We need an electric folding quadcopter that carries cargo on a sling. Our dealers keep getting asked for one by hill farms, line builders and mountain huts, who want 50 kg taken up a slope where no truck goes. It lifts those 50 kg, and the pilot must be able to drop them by remote with the full weight hanging. Loaded, I want 12 minutes of hover with a fifth of the charge left over, and thrust of at least 1.8 times the take-off weight for gusts. Take-off mass stays under 125 kg. It starts from a 3.5 m square clearing with the rotors turning, flies in rain and dust, and survives a 3 g landing with nothing on the hook. The hook needs 300 mm of air under it so a gloved hand gets in.

It travels in a van: 0.8 m wide, 1.5 m long and 0.8 m high, propellers off. One person folds it without tools. An arm must not let go in the air, and the thing must refuse to start with an arm unlocked. Batteries get swapped all day, by hand and in the wet, so none over 15 kg, and nobody gets a shock from an empty bay. Dealers already stock chargers for 68.4 V nominal lithium packs; stay with that.

We'd build about 200 a year. It's a premium machine: buyers pay for reliability and for parts a dealer can change, so don't save pennies there, but don't waste money either. We have the usual set-up for this trade: machining, sheet work, welding, composites, printing and electronics assembly in house or nearby, and regular suppliers for castings, forgings, mouldings, extrusions, bent tube, springs, rubber and coatings.

**Design reasoning**

**1. Loads first**

I budget 57 kg ready to fly. My piece-by-piece sum is nearer 64 kg, so I size for 114 kg at take-off: 114 × 9.81 / 4 = 280 N per rotor in hover. Each rotor gives up to 570 N at 2600 rpm. That thrust is the worst case for arms and frame; the 3 g landing is the worst for the legs.

**2. Propellers between the clearing and the battery**

I choose 1388 mm propellers on a 2300 mm motor diagonal. Over the tips that is 3.1 m wide, with 146 mm between the front and rear discs. Propellers of 1000 mm would shorten the arms, but hover power rises as the diameter falls, here by 1.39. The batteries would then last under 11 minutes.

**3. Arms that pass each other**

The arms fold flat, 128° about upright pins, and lie along the frame. Folding down fails: from pin to pod nose is 918 mm, and the pins' middles are only 484 to 554 mm above the ground. On one level, the front and rear arms of a side would collide. So the front pair sits 35 mm above the rails' middle and the rear pair 35 mm below. This leaves 20 mm between the 50 mm tubes. A clip with a rubber lip holds each folded tube.

**4. Hinge and lock**

- Full thrust bends the hinge with 570 N × 0.824 m = 470 N·m. In the 50 × 46 mm carbon tube at the root's collar, 402 N·m over 3480 mm³ gives 116 MPa.
- The two bushes' middles are 43.6 mm apart, so each takes 11 kN, or 53 MPa. If the cheek faces took nothing, the 12 mm pin would see about 530 MPa in bending. It is therefore hardened 420 stainless.
- Fork and root are A356 castings. Two fork patterns serve four corners, since each also works upside down.
- A sprung hook drops over a keeper pin as the arm opens. Its throat is an arc about the lever's pin, so the arm's pull has no leverage to open it.
- The lever's tip is a second catch, which must be pressed before the lever lifts. A magnet in the lever and a Hall switch in the tube meet only with the arm home and the lever shut; the motor controller waits for that.

**5. Drive units**

- A direct-drive outrunner avoids a gearbox. It needs 16 N·m in hover and 33 N·m at full thrust. At 50 rpm/V that is 0.191 N·m/A, so 84 A and 173 A, against a 175 A motor and a controller of 100 A, 200 A peak.
- Two 6003 bearings sit 47 mm apart. A retainer under the shaft passes the thrust to the lower one.
- The tube stops 40 mm short of the rotor axis, so the leads can turn below the motor. The extruded clamp continues there as two tapered cheeks with 10 mm root radii.

**6. Blades**

- At 1600 a year, moulding in PA6-GF30 beats hand lay-up. A blade of about 340 g pulls 0.34 kg × 0.28 m × (272 rad/s)² = 7 kN, about 17 MPa on average across the eye.
- The root is 13.8 mm thick and would void in one shot. A 5 mm core is moulded first, then covered by 4.4 mm on each side.
- The blades pivot on steel bushes, so they find their own line in flight and fold by hand.

**7. Frame and sling**

- Two 30 × 60 × 2 mm rails and two cross members form the frame. At the yoke's rivet-nut holes, one arm bends its rail with 570 N × 0.751 m = 428 N·m, or 94 MPa. Crush blocks fill the rail ends under the fork screws.
- The load hangs from a bent 6 mm strap between the packs, in the middle of the rotors. Its 37° legs work mostly in tension. At the screws, 245 N × 22 mm makes 24 MPa in hover. Its flat lies 410 mm above the ground: 10 mm lower, the open jaw would hang down to 296 mm and leave a gloved hand too little room.
- In hover the release jaw needs 490 N × 20 mm = 9.8 N·m, against 16 N·m rated. Full thrust doubles that, and the self-locking drive must hold it.

**8. Two packs, not one**

- One battery of this energy would weigh about 27 kg, so there are two, each with 18 cells in series and 30 Ah. They drop between acetal guides onto floating connectors, and turn buttons hold them.
- Only the milled ribs place a pack: 266 mm across, in grooves 267.5 mm apart.
- The frame's contacts stand behind ribs 6 mm taller than they are. A pack switches on only with both seated.

**9. Keeping shake from the sensors**

The flight controller rides on a steel plate, 0.44 kg together, on isolators of 1.6 N/mm. That gives √(1600 / 0.44) / 2π = 9.6 Hz, well under the rotors' 21 Hz with an empty hook and 30 Hz in loaded hover. Its leads arrive in slack bows.

**10. Legs**

Each side is one bent 28 × 2 mm loop. At 3 g a foot takes 64 × 9.81 × 3 / 4 = 470 N, 129 mm from the bend under the socket: 61 MPa, even if the braces took nothing. Braces stop the legs from spreading.

With the packs out and both front arms folded, the front arms bring about 5.0 kg·m, the rear arms 7.9 and the nose −0.6. Over 37 kg, that puts the centre of gravity 332 mm behind the middle. Feet at 288 mm would bear only out to 319 mm, and it would tip onto its rear motors. They therefore stand at 342 mm and bear out to 373 mm.

**Cables**

Power and signal leads run through rail, hinge and tube, with 45 mm of slack for folding. They end in keyed plugs that a hand reaches once the pod's shell is off. Two pairs in the rails link the power boards.

**Making**

- Extruded, then sawn and machined: rails, inserts, cross members, motor mounts, battery cases. One die gives each its section.
- Investment cast: forks, roots, levers, safety catches and turn buttons. Bores and running faces are machined.
- Injection moulded: blades, pods, clips, tees, covers, battery lids and bases. They need draft, even walls and rounded roots.
- Laser cut, some bent: tray, tail plate, camera bracket, yoke, hooks. The yoke's holes are drilled after bending, as they lie close to the bends.
- Turned or milled: motor base, bell, shaft, hubs, guides.
- Bought: motor cores, bearings, controllers, cells, connectors, carbon tube, release, avionics, fasteners.

**Assembly and service**

1. Join rails, cross members and forks; add clips, guides and leg sockets.
2. Fit legs, feet and braces.
3. Fit sockets, power boards, tray and avionics, then the yoke with its release.
4. Build each arm with its controller and motor; plug in and close the pod.
5. Pin the arms, then fit springs, levers and safety catches.
6. Close the covers, fit the propellers, drop in the packs.

Four screws free a propeller. One hinge pin, the lever and the leads free an arm.

**Check against the brief**

- 50 kg, dropped under load: to be tested. The release's torque rating needs its supplier's confirmation.
- Take-off under 125 kg: met on my sum, 114 kg, though 12 % over my empty-mass budget. The larger blade eyes and hubs must fit into the 11 kg left; to be weighed.
- 12 minutes: 4.1 kWh × 0.8 / 13.4 kW = 14.7 minutes, a little less at 114 kg; to be flown.
- Thrust 1.8 times weight: 570 / 280 = 2.0 by calculation; to be tested. Motor current has only 2 A in hand there, and the cells give the 600 A that it takes for 3 s at most: enough for a gust, not for a climb. Within those 3 s the flight controller must bring the motors back to the 100 A that their controllers bear for long, as otherwise controllers or packs may switch off in the air; this limit isn't in the model yet. That leaves 570 × 100 / 173 = 329 N per rotor, still above the 280 N of hover. All this is in sea-level air: at 2000 m, with 82 % of its density, 2.0 becomes 1.7. The buyer must say how high the huts lie; rotor speed, current and blade pull then have to be worked out for that height.
- 3.5 m clearing: met, 3.1 m, if it stands square to the clearing. Across the corners it needs 3.7 m.
- Van: met, 692 × 1342 × 664 mm with the levers shut. With propellers on, the rear blades stand out 40° to clear the nose.
- Folding without tools: met for arms and blades, missed for the van, as taking the propellers off needs a hex key. Each hub must come off its bell by hand, with a second lock, while the blades stay bolted in it; that coupling has to be worked out. With the packs out it stays on its feet by calculation, even with both front arms folded first, but only on level ground: 373 − 332 leaves 41 mm. On a slope the packs must stay in until the rear arms are folded.
- Arm lock and start interlock: provided; to be tested. Fork and root reach an estimated 120 MPa against a yield of 165 MPa, so they need a load test, and their fatigue life under gusts has to be worked out.
- Packs under 15 kg: about 13.5 kg, to be weighed. Swapping needs no tools. It won't fly on one pack.
- Safe empty bay: shielded and switched off; to be tested.
- 68.4 V: met, 18 × 3.8 V. Whether the chargers' end voltage and plug suit these packs has to be asked of the dealers.
- 300 mm under the hook: met with the jaw shut, 342 mm at the release's lowest edge. Under the open jaw 306 mm are drawn; if leg sag, squeezed feet and bending tolerance take more than 6 mm, the yoke must go higher. To be measured.
- 3 g landing: the leg tube holds by calculation, with 61 MPa on four feet or 122 MPa on two, against a yield of about 240 MPa; sockets and rails need a drop test.
- Rain and dust: to be tested.
- Cost at 200 a year: not costed.

Two more weak spots need tests. Blade eyes peak at an estimated 70 MPa, so a proof pull at twice the load makes 140 MPa, and damp PA6-GF30 breaks at about 110 MPa. The eyes need a larger section, still to be worked out, and the hubs room for it. The mount's cheeks see about ±40 MPa in cruise and need a strain-gauge flight.

Not yet in the model that follows:

- Blade eyes and hubs, and the 3 s limit on full thrust: no machine goes out before these are done.
- The coupling that lets each hub come off by hand.

design.py (build123d, millimetres) builds the pieces and their assembly, and ends with product, the parts list, where each made piece names the folder of its shop programs. Its other words: bodies: what moves as one, the first standing still; joins: how the copies of a body hold; joints: a tree, each at 0 in the pose drawn; flexible: thin and springy; stops: copies that meet at the end of a range; springs: their two ends; cables: drawn only; order: each copy with the way it comes from, and how far; show: about six seconds of the product at work; carries: the load of its use; yearly: how many are made in a year; spec: the ratings, loads, sizes and flows of such a product; drives: what moves each axis; tools: tool points with their payload; balances: it walks, flies, swims or balances. Part 1 of 5:

FILE: design.py
"""Folding cargo quadcopter: 2300 mm motor diagonal, 50 kg payload, two 18S batteries. The nose points to -y."""
import functools
import math
from collections import namedtuple

from build123d import *


# ---- Standards
PITCH = {3: 0.5, 4: 0.7, 5: 0.8, 6: 1.0, 8: 1.25, 10: 1.5}  # ISO 261, coarse
CLEAR = {3: 3.4, 4: 4.5, 5: 5.5, 6: 6.6, 8: 9.0}  # ISO 273, medium
LEAD = 0.5  # lead-in chamfer
DRAFT = 0.7  # degrees, on mouldings
COVE, RIB_COVE = 1.25, 1  # radius of their inside corners, half the wall, and at the roots of ribs and posts
PIN_PRESS = 0.02  # a pressed dowel's hole is reamed so much under its size
UP, DOWN = (0, 0, 1), (0, 0, -1)
RivetNut = namedtuple("RivetNut", "hole length head thick")
RIVET_NUTS = {4: RivetNut(6, 10, 9, 0.8), 5: RivetNut(7, 11.5, 8, 0.5), 6: RivetNut(9, 12, 13, 1.5)}  # M5 with a reduced head
WASHER = (10, 5.3, 1)  # ISO 7089, M5
SHOULDER_D, SHOULDER_L, SHOULDER_HEAD = 5, 6, (9, 4)  # shoulder screw, M4
# A hole from the point "at"; with tap, d is the thread and depth its length.
Bore = namedtuple("Bore", "at along d depth tap blind ream sink", defaults=(False, False, False, 0))

# ---- Layout
ARM_ANGLE = 38  # from the x axis
PIVOT_X, PIVOT_Y = 218, 247
REACH = 824  # hinge to rotor, along the arm
OFFSET = 16  # hinge beside the tube's axis, toward the rail
RAIL_Z = 519
ARM_STEP = 35  # front arms above the rails' middle, rear arms below, so that they pass each other folded
FOLD = 90 + ARM_ANGLE

# ---- Frame
RAIL_X, RAIL_W, RAIL_H, RAIL_WALL, RAIL_END = 165, 30, 60, 2, 312
RAIL_IN, RAIL_OUT = RAIL_X - RAIL_W / 2, RAIL_X + RAIL_W / 2
DECK, BELLY = RAIL_Z + RAIL_H / 2, RAIL_Z - RAIL_H / 2
CROSS_Y, CROSS_W = 260, 40  # cross members
PORT_Y, PORT_Z, PORT_R, PORT_THREAD = 13, 23, 5, 17  # their four screw ports
CROSS_SLOT_X, CROSS_SLOT, CROSS_SLOT_R, TRIM_T = 118, (48, 32), 8, 1.5  # cable windows, and the trim on their edges
LEAD_GUIDE, LEAD_GUIDE_WAY = (28, 44, 3), (16, 26)  # keeps the leads off the sawn end of each rail
STAY_Y, DOWEL_Y = 217, 227  # two more screws of each fork, and two dowels that take its twist, clear of the leg's threads
DOWEL_D, DOWEL_L, DOWEL_IN, DOWEL_Z = 6, 20, 9, 22  # and how deep they are pressed in
WAY_Z, WAY_D, LINER_D, LINER_BORE, LINER_L = 14, 16.25, 16, 14, 6  # cable way through the rail, and its liners
INSERT_FROM, INSERT_HOLLOW, INSERT_LEAD = 210, (19, 33), 1  # crush block in each rail end
INSERT_PLAY = 1  # in all, each way: the tube's inside strays by 0.7 and the block by 0.3, and epoxy fills what is left
CLIP_Y, CLIP_BOLT_Z, SLEEVE_D, CLIP_BOSS = 152, 12, 8, (11, 13)  # screws from inside
CLIP_W, CLIP_WALL, CLIP_RIB, CLIP_JAW, CLIP_SEAT, CLIP_LIP = 22, 9, 2.5, 15, 3.5, (29, 11)
CLIP_PAD_X, CLIP_PAD_W, CLIP_PAD_BED, CLIP_THROAT = 5.5, 12, 28, 11.5  # ramped rubber lip that the tube is pushed past: the mouth is 2 under the tube
CLIP_PAD = [(CLIP_PAD_X, 0), (CLIP_JAW, 0), (CLIP_JAW, 2), (CLIP_THROAT, 5.2), (CLIP_THROAT - 2, 5.2), (CLIP_PAD_X, 3.7)]

# ---- Hinge, about its pin: x along the arm, y toward the side that it folds to
FORK_GAP, FORK_H, FORK_END, FORK_EDGE = 30, 40, 73, 15
THRUST_GAP, THRUST_D, THRUST_Y = 30.4, 68, 23  # milled faces for the bushes' flanges
FORK_STOP, FORK_BACK, FORK_FLANGE = -46, -52, 12
FORK_POST, FORK_POST_X = 18, -26  # the flange is so thick at its open end, where it carries the cheek that stands off the rail
STOP_X, STOP_GAP, STOP_L = 48, 0.8, 16  # set screws that the open arm rests on, set until the hook has no play
ROOT_STOP = FORK_STOP + STOP_GAP
FORK_FACE = RAIL_OUT - PIVOT_X
FORK_BOSS_D, FORK_BOSS_H = 28, 43
GRID_X, GRID_Y, GRID_POCKET, GRID_DEPTH = (29, 56), (-38.5, -18, 2.5), (23.5, 17), 6
CHEEK_POCKETS = [[(13.5, -46), (13.5, -17), (-14, -17), (6, -46)], [(-17, 11), (-40, 11), (-17, -18)]]  # between the grid and the flange
CHEEK_R, CHEEK_BEVEL, GUSSET_R = 7, (14, 10, 6), 55  # the bevel: from x, wide, deep
GUSSET_Y, GUSSET_T, GUSSET_REACH = (-38, -13, 11), 4, (26, 30, 22)
PIN_D, PIN_HEAD_D, PIN_HEAD_H, PIN_PLAY, PIN_EDGE = 12, 16, 3, 0.4, 1.2
CIRCLIP_GROOVE, CIRCLIP_SLOT, CIRCLIP_T, CIRCLIP_B, CIRCLIP_LUG, CIRCLIP_GAP = 11.5, 1.1, 1, 1.8, 3.3, 3.3  # DIN 471
BUSH_D, BUSH_L, BUSH_FLANGE = 14, 17, 20
ROOT_H, ROOT_SIDE, ROOT_EYE, ROOT_BACK, ROOT_FLOOR = 29.3, 14, 17, 10, 17
ROOT_FLANGE_X, ROOT_FLANGE_T, ROOT_FLANGE_H = 76, 4, 35
COLLAR_D, COLLAR_END = 56, 118
ROOT_SLOT_X, ROOT_SLOT_Z, ROOT_SLOT, ROOT_SLOT_DEPTH = (24, 44, 64), 20, (17, 10), 6
ROOT_GROOVE_Z, ROOT_GROOVE = 7, (3, 1.5)
ROOT_WAY_Y, ROOT_WAY = -26, (22, 38)
ROOT_PIN_X, ROOT_PIN_D, ROOT_PIN_L = 45, 5, 55
GLUE = 0.1  # bond line of the tube, a side
LATCH = (63, -66)  # the lever's pin
KEEPER = (90, -56)  # the pin that its hook takes
HOOK_PIN = (104, -60)
LATCH_D, HOOK_PIN_D, HOOK_PIN_L, LATCH_OPEN = 6, 4, 24, 26
EAR_R, EAR_IN, EAR_OUT = 8, 18, 27.5
HOOK_T, LUG_R, LUG_OUT = 6, 6.5, 10
LEVER_H, LEVER_TIP_H, LEVER_TAPER = 35, 14, (78, 168)
LEVER_FACE = -43
LEVER_NECK = [(78, -75), (170, -56.5)]  # its outer face
LEVER_PLAN = [(41, -62), (41, -71), (60, -75), *LEVER_NECK, (176, -63), (183, -62.5), (185.5, -59), (185, -55.5), (182, -52.8), (177.5, -52.6),
              (176.5, LEVER_FACE), (124, LEVER_FACE), (119, -46), (84, -47), (81, -52), (70, -52), (66, -57), (56, -59), (53, -62)]
LEVER_POCKET = [(116, -62), (151, -55), (151, -30), (116, -30)]
HOOK_BACK, HOOK_EYE_R, HOOK_THROAT = [(110, -55), (110, -66), (76, -72)], 6, (10, 30)  # the throat in degrees about the lever's pin
HOOK_BED = [(55, -72.5), (76, -72.5), (111, -66.5)]  # floor of the lever's slot
SPRING_X, SPRING_Z, SPRING_SUNK = 48, 8.5, 3.5  # a pair behind the lever's tail
SPRING_D, SPRING_WIRE, SPRING_L, SPRING_FREE, SPRING_COILS = 9, 1.2, 20.5, 23.5, 7  # 33 N together, 0.5 N m on the lever
# The lever's tip is a safety catch. Its nose lies under the head of a striker in the tube, and a pull on lever or tab draws it further in;
# only with the tab pressed toward the tube does the lever lift.
SAFETY, SAFETY_PIN_D, SAFETY_T, SAFETY_OPEN = (180, -57.5), 3, 6, 20  # its pin, and the web between the lever's cheeks
SAFETY_TAB = [(186.5, -62), (204, -62), (208, -58.5), (206, -55.5), (186.5, -55.5)]
SAFETY_BACK, SAFETY_TAIL, SAFETY_STOP = 173.5, 162, 169  # the shank's back; the tail lies on the lever when shut, and the shank meets the slot's end when open
SAFETY_NOSE = [(177.8, -53.5), (177.8, -46.6), (180.2, -46.6), (180.2, -46), (177.5, -42.5), (SAFETY_BACK, LEVER_FACE)]  # throat, holding face, and the ramp that lets it snap shut
STRIKER_X = 183
SAFETY_SPRING_Y, SAFETY_SPRING_D, SAFETY_SPRING_WIRE, SAFETY_SPRING_L, SAFETY_SPRING_FREE, SAFETY_SPRING_COILS = -50.5, 5, 0.7, 14, 17, 9  # 10 N shut, 19 N open
# The magnet is in the lever and the Hall switch in the tube, so they meet only with the arm home, the hook down and the catch's nose past the striker's rim.
SENSOR_X, SENSOR_D, SENSOR_L, SENSOR_HEAD, LOCK_MAGNET = 158, 6, 7, (9, 1), (5, 3)

# ---- Arm and pod, about the rotor's axis at the tube's height: x outward
TUBE_D, TUBE_WALL, TUBE_END = 50, 2, -40
TUBE_L = REACH + TUBE_END - ROOT_FLOOR
MOUNT_FROM, MOUNT_TO, MOUNT_W, MOUNT_TOP, MOUNT_T, MOUNT_RING = -131, 46, 84, 31, 6, 3.5
MOUNT_RIB_Y, MOUNT_RIB_Z, MOUNT_RIB_TO = 22, 17, 28
MOUNT_CHEEK_Z, MOUNT_CHEEK_R = -8, 10  # the ring's sides run out under the platform as two tapered cheeks with a round root
CLAMP_X, CLAMP_Z, CLAMP_LUG, CLAMP_SLIT, CLAMP_FOOT, CLAMP_SPAN = (-106, -84), -34, 9, 2, -40, (-113, -77)
CLOCK_X = -106  # screw that keeps the tube from turning
MOTOR_SCREWS = [(x, y) for x in (-20, 20) for y in (-33, 33)]
SPIGOT_D, SPIGOT_H, FOOTING_D, FOOTING_T, COLUMN_D = 44, 2, 88, 8, 44  # motor base
BEARING_BORE, BEARING_D, BEARING_W, BEARING_SPLIT, BEARING_STOP, BEARING_Z = 17, 35, 10, 22.8, 31, (37, 84)  # 6003
BEARING_SEAT, JOURNAL_D, BELL_PRESS_D = BEARING_D - 0.02, BEARING_BORE + 0.01, BEARING_BORE + 0.03  # N7, k6, and the press in the bell
SPACER_D, SPACER_BORE, SPACER_L = 21, 17.5, BEARING_Z[1] - BEARING_Z[0] - BEARING_W  # between the inner rings
STATOR_D, STATOR_BORE, STATOR_Z, STATOR_H, SLOTS, POLES, COIL_END = 138, 96, 62, 25, 36, 42, 5
SPOKES, SPOKE_T, CARRIER_RIM, CARRIER_STEP, WINDOW_R = 6, 4, 3, 3, 5.5
AIR_GAP, MAGNET_T = 0.5, 2.5
BELL_D, BELL_FOOT, BELL_SEAM, BELL_TOP, BELL_SKIN, BELL_UNDER, BELL_HUB_D = 148, 56, 99, 104, 2.5, 95, 50
BELL_SKIRT, BELL_RIM = 90, 2.5  # register of the magnet ring
RING_BORE = STATOR_D + 2 * AIR_GAP + 2 * MAGNET_T
VANES, VANE_T, VANE_R = 8, 3, 4.5  # fan ribs under the bell
OUTLETS, OUTLET_W, OUTLET_FROM = 16, 22, 62  # slots in the bell's rim, above the magnet ring, where the fan blows out
SHAFT_HEAD_D, SHAFT_HEAD_H, PILOT_D, PILOT_H, RETAINER_D, RETAINER_T = 22, 3, 12, 4, 22, 5
HUB_Z, HUB_T, HUB_GAP, HUB_CAP_T, HUB_PAD_H = 106, 6, 16, 7, 2.5
HUB_END_R, HUB_MID_W, HUB_PAD_D, HUB_BLOCK, HUB_PCD, HUB_EYE = 20, 48, 36, (40, 42), 35, 14
HUB_WAIST_X, HUB_BLOCK_R, HUB_FLUTE_R, HUB_FLUTE_HOLE = 20, 7.5, 6.5, 4
HUB_SCREW_SUNK, HUB_NUT_SUNK, HUB_NUT_D, HUB_SPIGOT_H, BLADE_BOLT_HOLE = 4, 3.5, 20, 2, 8.1
CAP_Z = HUB_Z + HUB_T + HUB_GAP
HUB_SCREWS = [(HUB_PCD / 2 * math.cos(math.radians(a)), HUB_PCD / 2 * math.sin(math.radians(a))) for a in (45, 135, 225, 315)]
BLADE_PIN, BLADE_ROOT_R, BLADE_ROOT_T, BLADE_WASHER_T, BLADE_BUSH_D, BLADE_EDGE = 47, 24, 13.8, 1, 16, 0.9
BLADE_Z = HUB_Z + HUB_T + BLADE_WASHER_T + BLADE_ROOT_T / 2
BLADE_HEEL, BLADE_TONGUE, BLADE_TONGUE_R, BLADE_DIMPLE = 8, 36, 8, (29, 3, 1.5)  # flat of the root; the dimple: from the bolt, across, deep
BLADE_GATE_LAND, BLADE_GATE = 1, (4, 7)  # taken off the heel, where the gate is cut away; the gate feeds both sides of the core
DRAG_CORD, DRAG_SEAT = 2.5, (22.5, 1.8)  # O-ring in the root, squeezed to 2, that gives the blade its drag
BLADE_SWING = 108  # until it meets the hub
# From the blade's bolt: station, leading edge (y, z), trailing edge (y, z), thickness, place of the greatest thickness
# Solid throughout, for a pull of 7 kN at 2600 rpm; the span is 12 % thick, and thickest at the quarter chord, so that lift doesn't twist it
BLADE_NECK = [(8, 20, 0, -20, 0, 13, 0.5), (34, 22, 1, -23, -1, 13, 0.48), (70, 27, 7, -36, -8, 12, 0.36), (108, 31, 11.5, -52, -17.5, 10.5, 0.27)]
BLADE_SPAN = [BLADE_NECK[-1], (200, 33, 9.5, -47, -14.5, 10, 0.25), (300, 33, 6.5, -41, -11.5, 9, 0.25), (400, 31, 4, -35, -9.5, 7.6, 0.25), (490, 27, 1.5, -30, -8.5, 6.2, 0.25),
              (565, 22, -0.5, -27, -9, 4.8, 0.25), (612, 15, -2, -25, -8.5, 3.6, 0.25), (647, 6, -3.5, -23, -8, 2.6, 0.25)]
# So thick a section would void in one shot: a core of the same nylon is moulded first and goes hot into the blade's mould
CORE_SHARE, CORE_COVER = 0.36, 4  # of the blade's thickness; nylon round its heel and nose
CORE_GATE, CORE_GATE_Y = 2.5, -4.5  # its gate stays on as a stop in the mould, beside the blade's
CORE_BACK = [0.9, 0.88, 0.8, 0.72, 0.7, 0.66, 0.6, 0.5]  # where it ends on the chord, station by station
CORE_PIP_D, CORE_PIP_X = 3, 15  # pips that centre it in the mould, flush with both faces; the root's lie behind the eye, where the pull is least
ESC_FROM, ESC_TO, ESC_W, ESC_FOOT, ESC_TOP, ESC_WALL = -134, -78, 122, 6, 58, 2.5
ESC_MID = (ESC_FROM + ESC_TO) / 2
FINS, FIN_FIRST, FIN_PITCH, FIN_T, FIN_H = 14, -58, 7, 2, 12
ESC_SHOULDER_Y, ESC_SHOULDER_H, ESC_SLOT, ESC_SLOT_Y = 38, 7, (30, 8, 4), 50
ESC_LEDGE, ESC_LEDGE_FOOT, ESC_RECESS, ESC_RECESS_Z = (4, 50, ESC_TOP), 18, (38, 7, 2), 49  # over the tube, with a recess in its face
ESC_WINDOW = (110, 46)  # toward the motor
ESC_POSTS = [(x, y) for x in (ESC_FROM + 7, ESC_TO - 5.5) for y in (-35, 35)]
ESC_BOARD, ESC_BOARD_Z, ESC_BOARD_SCREWS = (32, 112, 1.6), 49, [(ESC_MID, -42), (ESC_MID, 42)]
# The controller has a socket at each end, facing down beside the platform: with the shell off, a hand reaches both plugs
ESC_PLUG_X, ESC_PLUG_Y, ESC_PLUG_W, ESC_PLUG_Z, ESC_PLUG_SCREW_X, ESC_PIN_L = (-126, -87), 52, 11, (8.5, 36), -122, 12
PHASE_PINS, SUPPLY_PINS = [(-112, 7), (-102, 7), (-92, 7)], [(-113, 7), (-101, 7), (-92, 5)]  # x and size of the shrouded contacts, so that neither plug fits the other's socket
LAMP_PLUG, LAMP_PLUG_X, LAMP_PIN = (12, 5, 5), -99, (3, 5)  # in a socket under the supply plug
LABEL, LABEL_Y = (22, 37, 1), -40.5
POD_WALL = 2
POD_RINGS = [(30, [(94, 23), (32, 84), (-32, 85), (-78, 62), (-136, 62)]), (-8, [(85, 25), (26, 74), (-30, 75), (-78, 57), (-133, 54)]),
             (-33, [(70, 24), (20, 32), (-30, 32), (-78, 27), (-117, 24)])]  # height, half outline
POD_BLEND = 7
POD_RIM = POD_RINGS[0][0]
POD_POSTS = [(38, 0), (-56, -36), (-56, 36)]
POD_VENT_X, POD_VENTS, POD_VENT_PITCH, POD_VENT = -8, 7, 9, (38, 4)  # the motor's air comes in by the floor
SKIRT_D, SKIRT_TOP, SKIRT_SCREWS, SKIRT_SEAT = 151, 54.5, [(-22, -79), (-22, 79)], 3
LAMP_Z, LAMP_D, LAMP_NECK, LAMP_BEZEL, LAMP_FLUTES = -20, 20, 16, (27, 1.2), 20

# ---- Landing gear
LEG_D, LEG_WALL, LEG_BEND = 28, 2, 56
FOOT_D, FOOT_L, FOOT_Y, FOOT_GROOVE, FOOT_SLIT, FOOT_BORE = 44, 66, 342, (4, 1.6, 11), 1.2, LEG_D + 0.1  # so far out that it stands with the packs out and both front arms folded
LEG_X, LEG_Y, SKID_X = RAIL_X, 272, 273
SOCKET_FLANGE, SOCKET_COLLAR, SOCKET_H, SOCKET_BOLT, SOCKET_HOLLOW, SOCKET_SCREWS = 12, 36, 65, 51, 16, (236, 298)
LEG_HALF = [(LEG_X, LEG_Y, BELLY - SOCKET_COLLAR), (LEG_X, LEG_Y, 409), (240, 414, 152), (SKID_X, 450, FOOT_D / 2), (SKID_X, 205, FOOT_D / 2), (248, 127, 118)]
LEG_PATH = [(x, -y, z) for x, y, z in LEG_HALF] + LEG_HALF[::-1]
BRACE_D, BRACE_WALL, BRACE_Z, BRACE_SHORT = 22, 1.5, 195, 18
SLANT = (Vector(LEG_HALF[1]) - Vector(LEG_HALF[2])).normalized()
TEE_AT = Vector(LEG_HALF[2]) + SLANT * ((BRACE_Z - LEG_HALF[2][2]) / SLANT.Z)
TEE_ANGLE = math.degrees(math.acos(-SLANT.X))
BRACE_L = round(2 * (TEE_AT.X - BRACE_SHORT))
TEE_WALL, TEE_LEG_L, TEE_BRACE_L, TEE_GAP, TEE_WEB = 2.5, 52, 44, 0.2, 3
TEE_WEB_PLAN = [(28, 23.5), (TEE_BRACE_L - 1, 11), (TEE_BRACE_L - 1, -11), (18, -24)]
TEE_SCREWS, TEE_BOLT_X, TEE_BOSS_D, TEE_BOSS_H = [(26, 17.5), (17.5, -18)], 38, 7, 14

# ---- Battery, about the middle of its underside: the plug's overhang toward +y
PACK_Y, PACK_Z, PACK_L, PACK_W, PACK_R, PACK_WALL = 170, 312, 254, 118, 6, 3
BASE_H, CASE_H, BASE_FOOT, BASE_FOOT_H = 14, 260, (40, 32), 6
BASE_RIBS, BASE_RIB_PITCH, BASE_RIB_Y, BASE_RIB_T = 6, 30, 19, 1.6
CASE_TOP = BASE_H + CASE_H
PLATE_T, GASKET_T, GASKET_GAP = 2, 3, 2  # a plate is bonded under the lid, and the screws' shoulders stop when the foam under it is squeezed by a third
LID_Z = CASE_TOP + GASKET_GAP + PLATE_T
LID_WINDOW, GASKET_GRIP = (226, 100), 0.5  # through both; the gasket's other window is so much smaller than the plug, all round
BREATHER, BREATHER_D, BREATHER_HOLE, BONDED_SEAL = (50, 66), 10, 3, (8.6, 4.2, 1)  # vent under the overhang, and seals under the handle's screws
GROOVES, GROOVE_PITCH, GROOVE_W, GROOVE_DEPTH = 12, 19, 5, 1.5
PACK_WELL_D, PACK_SEAT = 10, 3  # wells of the corner screws
PACK_SCREWS = [(x, y) for x in (-119, 119) for y in (-51, 51)]
KEY_Y, KEY_W, KEY_H, KEY_STOCK = 29, 6, 6, 1  # guide rib on each end: they are milled to size, one from the other, and they alone place the pack between the guides
LUG_Y, LUG_Z, LUG, LUG_SCREWS = (-38, 2), 197, (8, 22, 12), (-5.5, 5.5)  # they bear the pack's weight, and the catch takes the first
LID_SKIRT, LID_VALLEY, LID_H, LID_WALL, LID_WELL, LID_BEVEL = 14, 24, 33, 2.5, (152, 180), (132, 17, 11)
LID_PIP_Y, LID_PIP_Z, LID_PIP = 23, 5, (4, 0.8)  # two dimples in each end
TAB_ROOT, TAB_TIP, TAB_KNEE, TAB_END = 124, 98, 69.5, 105
HANDLE, HANDLE_Y, HANDLE_Z, HANDLE_PAD, HANDLE_SCREW_Y, STRAP = (226, 27, 7), 22, 28, 27, 7, (25, 5.5)
HANDLE_COVE = 0.8  # under the handle's seat
PANEL, PANEL_Y, PANEL_SUNK, DIMPLE_Y, DIMPLE_D = (70, 21, 1), 86, 0.6, 62, 20
RIBBON_Y, RIBBON_SLOT = 78, (9, 2.4)  # under the panel
CELLS, CELL, CELL_PAD, CELL_PAD_R = 18, (12.3, 104, 236), (84, 230, 8), 5
CELL_FLOOR, FLOOR_PAD, SIDE_PAD = (226, 106, 2), (222, 104, 3), (210, 230, 1)  # under and beside the cells, whose weight squeezes the floor pad to 2.5
CELL_Z, CELL_LAP = BASE_H + CELL_FLOOR[2] + 2.5, 0.3
CELLS_END = CELLS * CELL[0] / 2 + CELL_LAP
POTTING_TOP = 250  # with its pads the stack is 238 x 106, and goes loosely into 242 x 109; foam is then poured round it to this height
PLUG_Y, PLUG, PLUG_SCREW_X, PLUG_SCREW_Y = CROSS_Y - PACK_Y, (84, 20, 24), 34, 73
CONTACTS, CONTACT_PITCH, CONTACT = 8, 8, (1.5, 12, 13)
PLUG_NOSE, PLUG_PLAY, SHROUD_DEPTH, SHROUD_LEAD = (74, 16, 21), 0.2, 22, 3  # the pack's contacts lie within this nose, the frame's blades within a shroud
BARRIER_T, BARRIER_H, DRAIN = 2, 19, (3, 2)  # ribs between the blades stand 6 above their tips, out of reach of finger or tool (IP2X); each cell between them drains
RECEPTACLE, RECEPTACLE_EAR_X, RECEPTACLE_EAR_T, FLOAT_D = (84, 32, 29), 50, 5.8, 7.5  # it floats on rubber bushes
SEAL, SEAL_TOP, SEAL_R = (124, 49, 6), 582, 3  # foam wall between the battery's well and the board
GUIDE_FROM, GUIDE_TO, GUIDE_FOOT, GUIDE_POST, GUIDE_LEAD = 120, 211.5, 482, (138, 162, 544), 1.5
GUIDE_PLAY, KEY_TIP_PLAY, KEY_SIDE_PLAY = 1.5, 0.75, 0.5  # a side: to the case's face as extruded, which strays by 0.75, and to the rib
# Two dowels place each guide on its rail and bear the pack; two screws hold it there, tightened on spacers, not on the plastic. As y, and z from the rail's middle.
GUIDE_DOWELS, GUIDE_SCREWS, GUIDE_SPACER_L, GUIDE_WELL_D = [(126, -21), (188, -21)], [(140, -21), (199, 16)], 8, 11
GUIDE_TOP = PACK_Z + LUG_Z + LUG[2] + 0.3
HORN_FROM, HORN_BACK, HORN_TOP, HORN_MOUTH = 186.5, 136.5, 589, 8  # the guide's horn carries the groove up to the height of the socket
CATCH_X, CATCH_R, CATCH_REACH, CATCH_T, CATCH_OPEN = 143.5, 6, 14, 5, 92
WING_T, WING_L, WING_Z = 4, 45, (30, 42)  # the catch's wing swings over the rail's top

# ---- Covers: ribs from the middle outward, each from the battery's side over the top to the rim, as (x, distance from the middle, z)
COVER_WALL = 2.5
CREASE_BLEND = 2  # to each side of a crease, on the inside
NOSE_RIM, NOSE_SIDE, NOSE_LEAN, NOSE_NOTCH = 468, 195, 4, 597
NOSE_RIBS = [[(52, 205), (52, 288, 634), (52, 366, 642), (31, 456, 616), (35, 491, 560), (37, 494)],
             [(59, 205), (59, 288, 634), (59, 362, 638), (41, 456, 605), (41, 491, 558), (42, 494)],
             [(72, 203), (72, 286, 636), (71, 345, 640), (52, 454, 603), (47, 490, 557), (48, 493)],
             [(97, 180), (97, 272, 643), (97, 313, 641), (73, 434, 592), (68, 464, 552), (70, 468)],
             [(160, 134), (160, 262, 640), (159, 313, 640), (160, 412, 600), (162, 436, 562), (165, 439)],
             [(None, 132), (None, 254, 631), (None, 282, 629), (None, 392, 585), (None, 409, 556), (None, 413)]]
NOSE_BLENDS = (7, 7, 14, 14)
TAIL_RIM, TAIL_SIDE, TAIL_LEAN, TAIL_NOTCH = 483, 190, 3, 556
TAIL_RIBS = [[(62, 235), (62, 276, 603), (62, 302, 601), (62, 335, 572), (62, 339)],
             [(116, 200), (116, 244, 637), (116, 266, 636), (116, 335, 578), (116, 339)],
             [(140, 160), (140, 211, 624), (140, 282, 625), (140, 335, 578), (140, 339)],
             [(172, 160), (172, 211, 623), (172, 282, 623), (172, 335, 578), (172, 339)],
             [(None, 172), (None, 221, 616), (None, 282, 617), (None, 332, 575), (None, 336)]]
TAIL_BLENDS = (7, 7, 7)
WELL = [(139, 100), (139, 234), (118, 256), (84, 260), (64, 282)]  # round the battery's lid
WELL_DRAFT, NOTCH_X, NOTCH_Y, SOCKET_NOTCH = 3, 177, 298, (120, 580)  # the mould's halves shut on each other at that draft, in the socket's notch
COVER_SCREW_X = (94, 118)
PROP_Y, PROP_H, PROP_BOSS_D = 428, 40, 8.5  # two standoffs on each side tie the nose to the tray
STUB_AT, STUB_D, STUB_TOP, STUB_TAPER = (160, 263), 34, 649, 7.5
ANTENNA_D, ANTENNA_H = 26, 48

# ---- Electronics, all under the covers
SHEET_T = 2
TRAY_PLAN = [(142, 240), (142, 318), (186, 322), (186, 406), (160, 431), (66, 460), (42, 486)]
TAIL_PLAN = [(142, 240), (142, 318), (180, 318), (180, 330), (168, 335)]
GROMMET_D, GROMMET_BORE = 10, 6
TRAY_SCREW_X, TRAY_INNER_X = 112, 22
STIFFENER, STIFFENER_SPAN = (20, 20, 2), (240, 438)  # channel under the tray
VENT_X, VENT_Y, VENTS, VENT_PITCH, VENT = 60, 312, 7, 12, (30, 5)
BOARD, BOARD_R, BOARD_SCREW_X, STANDOFF_H = (130, 56, 2.5), 3, 32, 8
TERMINAL, TERMINAL_PINS, LUG_REACH, LUG_AXIS = (10, 10, 6), (4.435, 1.85), 17, 10  # REDCUBE: pitch and holes of its nine pins; end and height of the lug's barrel
PACK_POST_X, PACK_POST_Y, OUTLET_X, ARM_POST_Y, LINK_POST_Y = (8, 21.5), 14, 57, 7.5, 21
# By pole, on the board: x, y, and the turn of the lug from upright. Plus is M5 and minus M4, so that a pair of leads doesn't go on the wrong way round.
POSTS = {pole: [*((-pole * x, PACK_POST_Y, 0) for x in PACK_POST_X), *((s * OUTLET_X, pole * y, -90 * s) for y in (ARM_POST_Y, LINK_POST_Y) for s in (-1, 1))] for pole in (1, -1)}
# The flight controller and its inertia plate, 0.44 kg on 1.6 N/mm, bounce at 9.6 Hz: the rotors turn at 21 Hz with an empty hook, and at 30 with a full one.
PILOT, PILOT_Y, INERTIA_PLATE = (78, 54, 20), 390, (110, 62, 6)
DAMPER_D, DAMPER_H, DAMPER_STUDS, DAMPER_X, DAMPER_Y = 18, 15, (8, 5), 32, 19  # as high as it stands under its load; the lower and the upper stud
PILOT_Z = BELLY + DAMPER_H + INERTIA_PLATE[2]
AERIAL_AT, AERIAL_D, AERIAL_L, SMA_D, SMA_PITCH, SMA_L, SMA_TOP = (55, 345), 10, 80, 6.35, 0.706, 8, 9  # the radio's two, pointing down; SMA, 1/4-36 UNS
MODULE, MODULE_X, MODULE_Y, MODULE_SCREW_Y = (46, 70, 20), TRAY_SCREW_X, 378, 28
# Under the nose
BRACKET_Y, BRACKET_W, BRACKET_FOOT, BRACKET_LEG, BRACKET_T, BRACKET_R, BRACKET_SCREW_X = 442, 56, 378, 24, 3, 4, 20
BRACKET_SPAN, BRACKET_LIP, BRACKET_END_SCREW_X, BRACKET_CORNER_R = 200, 18, 90, 3  # its top is an angle from one stiffener to the other
STAY_W, STAY_KNEE, STAY_ANGLE, STAY_TAB, STAY_SLOT = 24, 410, 42, 16, 6.5  # its foot runs on as a stay, up to a slotted tab under the cross member
RADAR, RADAR_Z = (70, 27, 76), 388
CAMERA = (98, 32, 24)

# ---- Load yoke between the packs, with the hook under the centre of gravity
YOKE_W, YOKE_T, YOKE_BEND, YOKE_ANGLE, YOKE_FLAT, YOKE_Z, YOKE_SCREW_Y = 50, 6, 9, 37, 40, 410, 16  # so high that 306 stay free under the open jaw
RELEASE, RELEASE_PIN, RELEASE_THROAT, RELEASE_SCREW = (60, 38, 62), (-20, -52), 22, (22, 13)
RELEASE_WAY_Y, LEAD_CLIP_X, LEAD_CLIP = -40, (65, 115), (12, 14, 7)  # its lead leaves the left rail and runs down the yoke


# ---------------------------------------------------------------- features used throughout
LOW = (Align.CENTER, Align.CENTER, Align.MIN)
CUT = Mode.SUBTRACT


def block(xs, ys, zs, mode=Mode.ADD):
    """A box between two values on each axis."""
    with Locations((min(xs), min(ys), min(zs))):
        return Box(abs(xs[1] - xs[0]), abs(ys[1] - ys[0]), abs(zs[1] - zs[0]), align=Align.MIN, mode=mode)


def rod(at, along, d, length, mode=Mode.ADD, end_d=None):
    """A cylinder, or with end_d a cone, from a point."""
    with Locations(Plane(at, z_dir=along)):
        return Cone(d / 2, end_d / 2, length, align=LOW, mode=mode) if end_d else Cylinder(d / 2, length, align=LOW, mode=mode)


def drafted(d, length):
    """The diameter that d grows to over length."""
    return d + 2 * length * math.tan(math.radians(DRAFT))


def tapered(sketch, amount, grows=False):
    """An extrusion with draft: it narrows as it goes, unless it grows."""
    with BuildPart() as solid:
        extrude(sketch, amount, taper=-DRAFT if grows else DRAFT)
    return solid.part


def rounded(x, y, wide, deep, radius, z=0):
    with BuildSketch(Plane.XY.offset(z)) as sketch:
        with Locations((x, y)):
            RectangleRounded(wide, deep, radius)
    return sketch.sketch


def pad(size, radius, holes=()):
    """A rectangle of sheet with round corners; holes as (x, y, diameter)."""
    with BuildPart() as piece:
        extrude(rounded(0, 0, *size[:2], radius), size[2])
        for x, y, d in holes:
            rod((x, y, 0), UP, d, size[2], CUT)
    return piece.part


def core_depth(hole):
    return hole.depth + hole.blind * (2.5 * PITCH[hole.d] if hole.tap else 1.5 * hole.ream)


def drilled(holes):
    """Cuts a table of holes; a blind thread or reamed hole has its core hole beyond it."""
    tools = []
    for hole in holes:
        plane = Plane(hole.at, z_dir=hole.along)
        tools.append(Solid.make_cylinder(hole.d / 2, hole.depth, plane))
        if core_depth(hole) > hole.depth:
            tools.append(Solid.make_cylinder((hole.d - (PITCH[hole.d] if hole.tap else 0.25)) / 2, core_depth(hole), plane))
        if hole.sink:
            tools.append(Solid.make_cone(hole.sink / 2, 0, hole.sink / 2, plane))
    add(tools, mode=CUT)


def outline(points, plane=Plane.XY, radius=0):
    """A sketch of one polygon, with rounded corners."""
    turn = sum(a[0] * b[1] - b[0] * a[1] for a, b in zip(points, [*points[1:], points[0]]))
    with BuildSketch(plane) as sketch:
        Polygon(*(points if turn > 0 else points[::-1]), align=None)
        if radius:
            fillet(sketch.vertices(), radius)
    return sketch.sketch


def both_sides(half):
    """The whole of an outline that is symmetric about x = 0."""
    return [*half, *((-x, *rest) for x, *rest in reversed(half))]


def turned(profile):
    """A turned piece from its (radius, z) profile."""
    with BuildPart() as piece:
        revolve(outline(profile, Plane.XZ), Axis.Z)
    return piece.part


def polar(radius, degrees, about=(0, 0)):
    return about[0] + radius * math.cos(math.radians(degrees)), about[1] + radius * math.sin(math.radians(degrees))


def inset(grid, wall, closed=False):
    """A grid of points moved by wall along the normals of the facets that meet in each."""
    moved = []
    for i, row in enumerate(grid):
        moved.append([])
        for j, point in enumerate(row):
            normals = [(grid[i + a][j] - point).cross(row[(j + b) % len(row)] - point).normalized() * (a * b) for a in (-1, 1) for b in (-1, 1)
                       if 0 <= i + a < len(grid) and (closed or 0 <= j + b < len(row))]
            mean = sum(normals, Vector()).normalized()
            moved[-1].append(point + mean * (wall * len(normals) / sum(mean.dot(n) for n in normals)))
    return moved


def at_height(a, b, z):
    return a + (b - a) * ((z - a.Z) / (b.Z - a.Z))


def softened(points, length):
    """A closed wire through points, with every corner blended."""
    ends = [[corner + (p - corner).normalized() * length for p in (before, after)] for before, corner, after in zip([points[-1], *points], points, [*points[1:], points[0]])]
    return Wire([edge for (a, b), corner, (c, _) in zip(ends, points, [*ends[1:], ends[0]]) for edge in (Edge.make_bezier(a, corner, b), Edge.make_line(b, c))])


def blended(points, blends):
    """The straights and curves of a closed outline, as their control points; each inner corner is blended over the given length."""
    runs, last = [], points[0]
    for before, corner, after, length in zip(points, points[1:], points[2:], blends):
        start, end = (corner + (p - corner).normalized() * length for p in (before, after))
        runs += [(last, start), (start, corner, end)]
        last = end
    return [*runs, (last, points[-1]), (points[-1], points[0])]


def wire_of(runs):
    return Wire([Edge.make_line(*run) if len(run) == 2 else Edge.make_bezier(*run) for run in runs])


def smooth_loft(ribs, length):
    """Ruled from one blended outline to the next, with each crease blended over about that length."""
    def toward(rib, other):
        share = length * len(rib) / sum((b[0] - a[0]).length for a, b in zip(rib, other))
        return [[p + (q - p) * share for p, q in zip(a, b)] for a, b in zip(rib, other)]

    strips, last = [], ribs[0]
    for before, rib, after in zip(ribs, ribs[1:], ribs[2:]):
        start, end = toward(rib, before), toward(rib, after)
        strips += [(last, start), (start, rib, end)]
        last = end
    skin = [Face.make_bezier_surface([list(run) for run in net]) for strip in [*strips, (last, ribs[-1])] for net in zip(*strip)]
    return Solid(Shell([*skin, Face(wire_of(ribs[0])), Face(wire_of(ribs[-1]))])).fix()


def ridges(solid):
    """Its sharp outside edges."""
    normals = {}
    for face in solid.faces():
        for edge in face.edges():
            normals.setdefault(edge, []).append(face.normal_at(edge @ 0.5))
    return [edge for edge, pair in normals.items() if pair[0].get_angle(pair[-1]) > 15 and not solid.is_inside(edge @ 0.5 + (pair[0] - pair[-1]).normalized() * 0.05)]


def coved(room, mouth, radius=COVE):
    """The hollows of a moulding with their corners rounded, but for those of the mouth at that height."""
    return [solid.fillet(radius, [edge for edge in ridges(solid) if abs(edge.center().Z - mouth) > 0.01]) for solid in room.solids()]


def coved_round(room, bosses, radius):
    """A hollow less the bosses that stand in it, with their roots rounded."""
    rest = room.cut(*bosses)
    return rest.fillet(radius, new_edges(room, *bosses, combined=rest))


# ---------------------------------------------------------------- frame
ACROSS = (-1, 0, 0)
CORNER_BOLTS = [(CROSS_Y + y, z) for y in (-PORT_Y, PORT_Y) for z in (-PORT_Z, PORT_Z)]
STAY_BOLTS = [(STAY_Y, z) for z in (-PORT_Z, PORT_Z)]
DOWELS = [(DOWEL_Y, z) for z in (-DOWEL_Z, DOWEL_Z)]
INSERT = (RAIL_W - 2 * RAIL_WALL - INSERT_PLAY, RAIL_END - INSERT_FROM, RAIL_H - 2 * RAIL_WALL - INSERT_PLAY)


def corner_holes(end, width):
    return [*(Bore((width / 2, end * y, z), ACROSS, CLEAR[6], width) for y, z in CORNER_BOLTS + STAY_BOLTS),
            *(Bore((width / 2, end * CROSS_Y, z), ACROSS, WAY_D, width) for z in (-WAY_Z, WAY_Z))]


RAIL_HOLES = [hole for end in (-1, 1) for hole in (
    *corner_holes(end, RAIL_W),
    *(Bore((RAIL_W / 2, end * y, z), ACROSS, CLEAR[DOWEL_D], RAIL_WALL) for y, z in DOWELS),
    *(Bore((RAIL_W / 2, end * CLIP_Y, z), ACROSS, CLEAR[5], RAIL_WALL) for z in (-CLIP_BOLT_Z, CLIP_BOLT_Z)),
    *(Bore((-RAIL_W / 2, end * CLIP_Y, z), (1, 0, 0), SLEEVE_D + 0.2, RAIL_WALL) for z in (-CLIP_BOLT_Z, CLIP_BOLT_Z)),
    *(Bore((-RAIL_W / 2, end * y, z), (1, 0, 0), RIVET_NUTS[5].hole, RAIL_WALL) for y, z in GUIDE_SCREWS),
    *(Bore((-RAIL_W / 2, end * y, z), (1, 0, 0), DOWEL_D + 0.05, RAIL_WALL, ream=True) for y, z in GUIDE_DOWELS),
    *(Bore((0, end * y, -RAIL_H / 2), UP, CLEAR[5], RAIL_WALL) for y in SOCKET_SCREWS),
    Bore((0, end * YOKE_SCREW_Y, -RAIL_H / 2), UP, RIVET_NUTS[6].hole, RAIL_WALL))]
RAIL_HOLES += [Bore((0, RELEASE_WAY_Y, -RAIL_H / 2), UP, GROMMET_D, RAIL_WALL)]  # in the right rail it is the drain


def make_rail():
    with BuildPart() as rail:
        with BuildSketch(Plane.XZ):
            RectangleRounded(RAIL_W, RAIL_H, RAIL_WALL)
            Rectangle(RAIL_W - 2 * RAIL_WALL, RAIL_H - 2 * RAIL_WALL, mode=CUT)
        extrude(amount=RAIL_END, both=True)
        drilled(RAIL_HOLES)
    return rail.part


INSERT_FLOOR = RAIL_WALL - RAIL_H / 2
INSERT_HOLES = [*corner_holes(1, INSERT[0]), *(Bore((INSERT[0] / 2, y, z), ACROSS, DOWEL_D, INSERT[0], ream=True) for y, z in DOWELS),
                *(Bore((0, y, INSERT_FLOOR), UP, 5, -INSERT_FLOOR - INSERT_HOLLOW[1] / 2, tap=True) for y in SOCKET_SCREWS)]


def insert_section():
    with BuildSketch() as section:
        with Locations((0, INSERT_FLOOR + INSERT[2] / 2)):
            RectangleRounded(INSERT[0], INSERT[2], 1.5)
        RectangleRounded(*INSERT_HOLLOW, 3, mode=CUT)
    return section.sketch


def make_rail_insert():
    with BuildPart() as insert:
        extrude(Plane.XZ.offset(-RAIL_END) * insert_section(), INSERT[1])
        chamfer(insert.faces().sort_by(Axis.Y)[0].outer_wire().edges(), INSERT_LEAD)
        drilled(INSERT_HOLES)
    return insert.part


def make_lead_guide():
    with BuildPart() as guide:
        add(pad(LEAD_GUIDE, 3))
        extrude(rounded(0, 0, *LEAD_GUIDE_WAY, 4), LEAD_GUIDE[2], mode=CUT)
    return guide.part


PORTS = [(y, z) for y in (-PORT_Y, PORT_Y) for z in (-PORT_Z, PORT_Z)]
DECK_SCREWS = [(s * x, -PORT_Y) for s in (-1, 1) for x in COVER_SCREW_X]
RECEPTACLE_SCREWS = [(x, y) for x in (-RECEPTACLE_EAR_X, RECEPTACLE_EAR_X) for y in (-PORT_Y, PORT_Y)]
TRAY_SCREWS, TRAY_INNER_SCREWS = ([(s * x, y) for s in (-1, 1) for y in (-PORT_Y, PORT_Y)] for x in (TRAY_SCREW_X, TRAY_INNER_X))
BOARD_SCREWS = [(x, z) for x in (-BOARD_SCREW_X, BOARD_SCREW_X) for z in (-PORT_Z, PORT_Z)]
PORT_THROUGH = RAIL_H / 2 - PORT_Z + PORT_R + 1
CROSS_END_HOLES = [Bore((s * RAIL_IN, y, z), (-s, 0, 0), 6, PORT_THREAD, tap=True) for s in (-1, 1) for y, z in PORTS]
CROSS_HOLES = [*(Bore((x, y, RAIL_H / 2), DOWN, 4, PORT_THROUGH, tap=True) for x, y in DECK_SCREWS + RECEPTACLE_SCREWS),
               *(Bore((x, y, -RAIL_H / 2), UP, 4, PORT_THROUGH, tap=True) for x, y in TRAY_SCREWS + TRAY_INNER_SCREWS),
               *(Bore((x, CROSS_W / 2, z), (0, -1, 0), 3, PORT_THROUGH, tap=True) for x, z in BOARD_SCREWS)]

def cross_section():
    with BuildSketch() as section:
        RectangleRounded(CROSS_W, RAIL_H, RAIL_WALL)
        Rectangle(CROSS_W - 2 * RAIL_WALL, RAIL_H - 2 * RAIL_WALL, mode=CUT)
        with Locations(*((y * (1 + 0.5 / PORT_Y), z * (1 + 0.5 / PORT_Z)) for y, z in PORTS)):
            RectangleRounded(2 * PORT_R + 1, 2 * PORT_R + 1, 2)
        with Locations(*PORTS):
            Circle((6 - PITCH[6]) / 2, mode=CUT)
    return section.sketch


def make_cross_member():
    """The board's side faces +y."""
    with BuildPart() as member:
        extrude(Plane.YZ * cross_section(), RAIL_IN, both=True)
        with BuildSketch(Plane.XZ.offset(-CROSS_W / 2)):
            with Locations((-CROSS_SLOT_X, 0), (CROSS_SLOT_X, 0)):
                RectangleRounded(*CROSS_SLOT, CROSS_SLOT_R)
        extrude(amount=RAIL_WALL, mode=CUT)
        drilled(CROSS_END_HOLES + CROSS_HOLES)
    return member.part


YOKE_TOP = BELLY - RIVET_NUTS[6].thick
YOKE_SLOPE = math.tan(math.radians(YOKE_ANGLE))
YOKE_KNEE = YOKE_FLAT + (YOKE_TOP - YOKE_Z) / YOKE_SLOPE
YOKE_SCREWS = [(x, y) for x in (-RAIL_X, RAIL_X) for y in (-YOKE_SCREW_Y, YOKE_SCREW_Y)]
RELEASE_SCREWS = [(sx * RELEASE_SCREW[0], sy * RELEASE_SCREW[1]) for sx in (-1, 1) for sy in (-1, 1)]
YOKE_HOLES = [*(Bore((x, y, YOKE_TOP), DOWN, CLEAR[6], YOKE_T) for x, y in YOKE_SCREWS), *(Bore((x, y, YOKE_Z), DOWN, CLEAR[4], YOKE_T) for x, y in RELEASE_SCREWS)]


def make_yoke():
    """A bent strap that hangs from both rails."""
    shift = YOKE_T * math.tan(math.radians(YOKE_ANGLE / 2))
    upper = [(YOKE_FLAT, YOKE_Z), (YOKE_KNEE, YOKE_TOP), (RAIL_OUT, YOKE_TOP)]
    lower = [(RAIL_OUT, YOKE_TOP - YOKE_T), (YOKE_KNEE + shift, YOKE_TOP - YOKE_T), (YOKE_FLAT + shift, YOKE_Z - YOKE_T)]
    with BuildPart() as yoke:
        with BuildSketch(Plane.XZ) as section:
            add(outline(both_sides(upper + lower)))
            for corners, radius in (((upper[0], lower[1]), YOKE_BEND), ((upper[1], lower[2]), YOKE_BEND + YOKE_T)):
                fillet([v for v in section.vertices() if any(math.dist((abs(v.X), v.Y), corner) < 0.01 for corner in corners)], radius)
        extrude(amount=YOKE_W / 2, both=True)
        drilled(YOKE_HOLES)
    return yoke.part


CLIP_CENTRE = (PIVOT_X + OFFSET - RAIL_OUT, -ARM_STEP)


def clip_plan():
    inner, outer, lip = TUBE_D / 2 + 0.2, TUBE_D / 2 + CLIP_WALL, -RAIL_H / 2 - 0.2
    mouth = [(0, inner), (CLIP_THROAT, inner), (CLIP_JAW, inner + 2), (CLIP_JAW, 40), (50, 40), (50, -40), (CLIP_JAW, -40), (CLIP_JAW, -CLIP_PAD_BED),
             (CLIP_PAD_X - 0.3, -CLIP_PAD_BED), (CLIP_PAD_X - 0.3, -inner), (0, -inner)]
    with BuildSketch() as plan:
        with Locations(CLIP_CENTRE):
            Circle(outer)
        add(outline([(0, RAIL_H / 2), (10, RAIL_H / 2), (22, 4), polar(outer - 1, 95, CLIP_CENTRE), CLIP_CENTRE, polar(outer - 1, 215, CLIP_CENTRE),
                     (0, lip - CLIP_LIP[1]), (3 - CLIP_LIP[0], lip - CLIP_LIP[1]), (-CLIP_LIP[0], lip + 3 - CLIP_LIP[1]), (-CLIP_LIP[0], lip), (0, lip)]))
        with Locations(CLIP_CENTRE):
            Circle(inner, mode=CUT)
        add(outline([(CLIP_CENTRE[0] + x, CLIP_CENTRE[1] + z) for x, z in mouth]), mode=CUT)
        fillet(plan.vertices().sort_by_distance((0, lip))[0], COVE)  # root of the lip, clear of the rail's round edge
    return plan.sketch


def clip_pockets():
    """Between the ribs, on both sides of the web."""
    inner, outer = TUBE_D / 2 + CLIP_RIB, TUBE_D / 2 + CLIP_WALL - CLIP_RIB
    ring = [[polar(r, a + s * 10.5, CLIP_CENTRE) for r, s in ((inner, -1), (outer + 0.5, -1), (outer + 0.5, 1), (inner, 1))] for a in range(92, 260, 26)]
    ring += [[polar(r, a, CLIP_CENTRE) for r, a in corners] for corners in (((inner, 264), (outer + 0.5, 264), (outer + 0.5, 275), (inner, 275)),
                                                                            ((inner + 2, 70), (outer + 0.5, 70), (outer + 0.5, 77), (inner + 0.7, 77)))]
    at_ring = [polar(outer + 2.6, a, CLIP_CENTRE) for a in (112, 136, 141, 165, 170, 197)]
    foot = [[(CLIP_SEAT, 27.5), (8.4, 27.5), (18.5, 5.5), (CLIP_SEAT, 5.5)], [(CLIP_SEAT, 3), (20, 2), (39, -1.6), *at_ring[:2], (CLIP_SEAT, -5)],
            [(CLIP_SEAT, -7.5), *at_ring[2:4], (CLIP_SEAT, -22.5)], [(CLIP_SEAT, -25), *at_ring[4:], (20.5, -48), (CLIP_SEAT, -40.2)],
            [(-12, -32.7), (1, -32.7), (1, -38.7), (-12, -38.7)], [(-26.5, -32.7), (-14.5, -32.7), (-14.5, -38.7), (-25, -38.7)]]
    pockets = [tapered(outline(pocket, Plane.XY.offset(CLIP_W / 2), COVE), (CLIP_RIB - CLIP_W) / 2) for pocket in ring + foot]
    return [pocket.fillet(RIB_COVE, pocket.faces().sort_by(Axis.Z)[0].edges()) for pocket in pockets]


CLIP_HOLES = [Bore((0, 0, z), (1, 0, 0), 6, CLIP_BOSS[1] - 3, blind=True) for z in (-CLIP_BOLT_Z, CLIP_BOLT_Z)]


def make_clip():
    """Takes a folded arm; its foot lies on the rail at x = 0, and its lip wraps the rail's edge."""
    with BuildPart() as half:
        add(tapered(clip_plan(), CLIP_W / 2))
        add(clip_pockets(), mode=CUT)
    with BuildPart() as clip:
        add(half.part, rotation=(90, 0, 0))
        mirror(about=Plane.XZ)
        for hole in CLIP_HOLES:
            rod((1, 0, hole.at[2]), hole.along, CLIP_BOSS[0], CLIP_BOSS[1] - 1)
        drilled(CLIP_HOLES)
    return clip.part


def make_clip_pad():
    """x from the tube's axis, y up from its bed in the jaw."""
    with BuildPart() as lip:
        extrude(outline(CLIP_PAD, radius=0.5), CLIP_PAD_W)
    return lip.part


# ---------------------------------------------------------------- hinge and latch
ON_RAIL = Rot(0, 0, ARM_ANGLE)  # the frame's axes, seen from the arm
RAIL_NORMAL = (*polar(1, ARM_ANGLE), 0)


def on_rail(x, y, z=None):
    point = (ON_RAIL * Pos(x, y, z or 0)).position
    return (point.X, point.Y) if z is None else tuple(point)


def flange_end(y):
    """How far along the flange its inner face meets the line at y."""
    return (y - (FORK_FACE + FORK_FLANGE) * math.sin(math.radians(ARM_ANGLE))) / math.cos(math.radians(ARM_ANGLE))


FLANGE_SPAN = (flange_end(FORK_BACK), flange_end(FORK_EDGE))
FORK_FOOT = -ARM_STEP - RAIL_H / 2
FLANGE_HOLES = [*(Bore(on_rail(FORK_FACE, PIVOT_Y - y, z - ARM_STEP), RAIL_NORMAL, CLEAR[6], FORK_FLANGE) for y, z in CORNER_BOLTS),
                *(Bore(on_rail(FORK_FACE, PIVOT_Y - y, z - ARM_STEP), RAIL_NORMAL, 6, FORK_FLANGE, tap=True, blind=z > 0) for y, z in STAY_BOLTS),
                *(Bore(on_rail(FORK_FACE, PIVOT_Y - y, z - ARM_STEP), RAIL_NORMAL, DOWEL_D - PIN_PRESS, DOWEL_IN if z > 0 else FORK_FLANGE, ream=True, blind=z > 0) for y, z in DOWELS)]
FORK_WAY = [Bore(on_rail(FORK_FACE, PIVOT_Y - CROSS_Y, WAY_Z - ARM_STEP), RAIL_NORMAL, WAY_D, FORK_FLANGE)]
FORK_PIN_HOLES = [Bore((0, 0, FORK_BOSS_H), DOWN, PIN_HEAD_D + 0.5, PIN_HEAD_H, blind=True), Bore((0, 0, FORK_BOSS_H), DOWN, PIN_D, FORK_BOSS_H + FORK_H, ream=True),
                  Bore((*LATCH, EAR_OUT), DOWN, LATCH_D - PIN_PRESS, 2 * EAR_OUT, ream=True)]
STOP_Z = (EAR_IN + EAR_OUT) / 2
FORK_STOP_HOLES = [Bore((STOP_X, FORK_STOP, z), (0, -1, 0), 5, STOP_L + 3, tap=True) for z in (-STOP_Z, STOP_Z)]


def fork_mouth(half=FORK_GAP):
    """The room between the cheeks."""
    corner = on_rail(FORK_FACE + FORK_FLANGE, flange_end(FORK_STOP))
    cos, sin = polar(1, ARM_ANGLE)
    step = [(FORK_POST_X, (FORK_FACE + thick - FORK_POST_X * cos) / sin) for thick in (FORK_POST, FORK_FLANGE)]
    with BuildPart() as mouth:
        extrude(outline([corner, (150, FORK_STOP), (150, 90), on_rail(FORK_FACE + FORK_POST, 130), *step]), half, both=True)
    return mouth.part


def spring_seats():
    return [Solid.make_cylinder(SPRING_D / 2 + 0.5, SPRING_SUNK, Plane((SPRING_X, FORK_BACK, z), z_dir=(0, 1, 0))) for z in (-SPRING_Z, SPRING_Z)]


@functools.cache
def fork_casting(stock=0):
    """With stock left on the flange."""
    inner, (start, wide, deep) = FORK_FACE + FORK_FLANGE, CHEEK_BEVEL
    foot = [on_rail(inner, FLANGE_SPAN[1]), on_rail(FORK_FACE - stock, FLANGE_SPAN[1]), on_rail(FORK_FACE - stock, FLANGE_SPAN[0]), on_rail(inner, FLANGE_SPAN[0])]
    with BuildPart() as fork:
        extrude(outline([*foot, (FORK_END, FORK_BACK), (FORK_END, FORK_EDGE)]), FORK_H, both=True)
        fillet(fork.edges().filter_by(Axis.Y).group_by(Axis.X)[-1], CHEEK_R)
        for side in (-1, 1):
            extrude(outline([(FORK_BACK, side * (FORK_H - deep)), (FORK_BACK, side * FORK_H), (FORK_BACK + wide, side * FORK_H)], Plane.YZ.offset(start)), FORK_END, mode=CUT)
        extrude(outline(foot, Plane.XY.offset(FORK_FOOT)), -FORK_FOOT - FORK_H)
        for side in (-1, 1):
            with BuildSketch(Plane.XY.offset(side * FORK_H)):
                with Locations(*((x, y) for x in GRID_X for y in GRID_Y)):
                    RectangleRounded(*GRID_POCKET, 2)
                add([outline(pocket, radius=2) for pocket in CHEEK_POCKETS])
            extrude(amount=-side * GRID_DEPTH, mode=CUT)
        for y, length in zip(GUSSET_Y, GUSSET_REACH):  # ribs that sweep from the cheek to the flange's edge
            with BuildSketch(Plane(ON_RAIL * Plane.XZ.offset(-y).location)):
                reach = inner + length
                with BuildLine():
                    Polyline((inner - 1, FORK_FOOT), (inner - 1, GRID_DEPTH - FORK_H), (reach, GRID_DEPTH - FORK_H), (reach, -FORK_H))
                    RadiusArc((reach, -FORK_H), (inner - 1, FORK_FOOT), -GUSSET_R)
                make_face()
            extrude(amount=GUSSET_T / 2, both=True)
        rod((0, 0, FORK_GAP), UP, FORK_BOSS_D, FORK_BOSS_H - FORK_GAP)
        for z in (EAR_IN, -EAR_OUT):
            with BuildSketch(Plane.XY.offset(z)):
                with Locations(LATCH):
                    Circle(EAR_R)
                add(outline([(38, FORK_BACK), polar(EAR_R, 235, LATCH), polar(EAR_R, -5, LATCH), (FORK_END, FORK_BACK)]))
            extrude(amount=EAR_OUT - EAR_IN)
        add(fork_mouth(), mode=CUT)
        add(spring_seats(), mode=CUT)
    return fork.part


def make_fork_left():
    with BuildPart() as fork:
        add(fork_casting())
        rod((0, THRUST_Y, -THRUST_GAP), UP, THRUST_D, 2 * THRUST_GAP, CUT)
        drilled(FLANGE_HOLES + FORK_WAY + FORK_PIN_HOLES + FORK_STOP_HOLES)
    return fork.part


def make_fork_right():
    with BuildPart() as fork:
        add(mirror(make_fork_left(), Plane.XY, mode=Mode.PRIVATE))
    return fork.part


ROOT_BORE = TUBE_D + 2 * GLUE
ROOT_HOLES = [Bore((0, 0, ROOT_H), DOWN, BUSH_D, 2 * ROOT_H, ream=True), Bore((*KEEPER, LUG_OUT), DOWN, LATCH_D - PIN_PRESS, 2 * LUG_OUT, ream=True),
              Bore((ROOT_PIN_X, -OFFSET, ROOT_H), DOWN, ROOT_PIN_D - PIN_PRESS, 2 * ROOT_H, ream=True)]
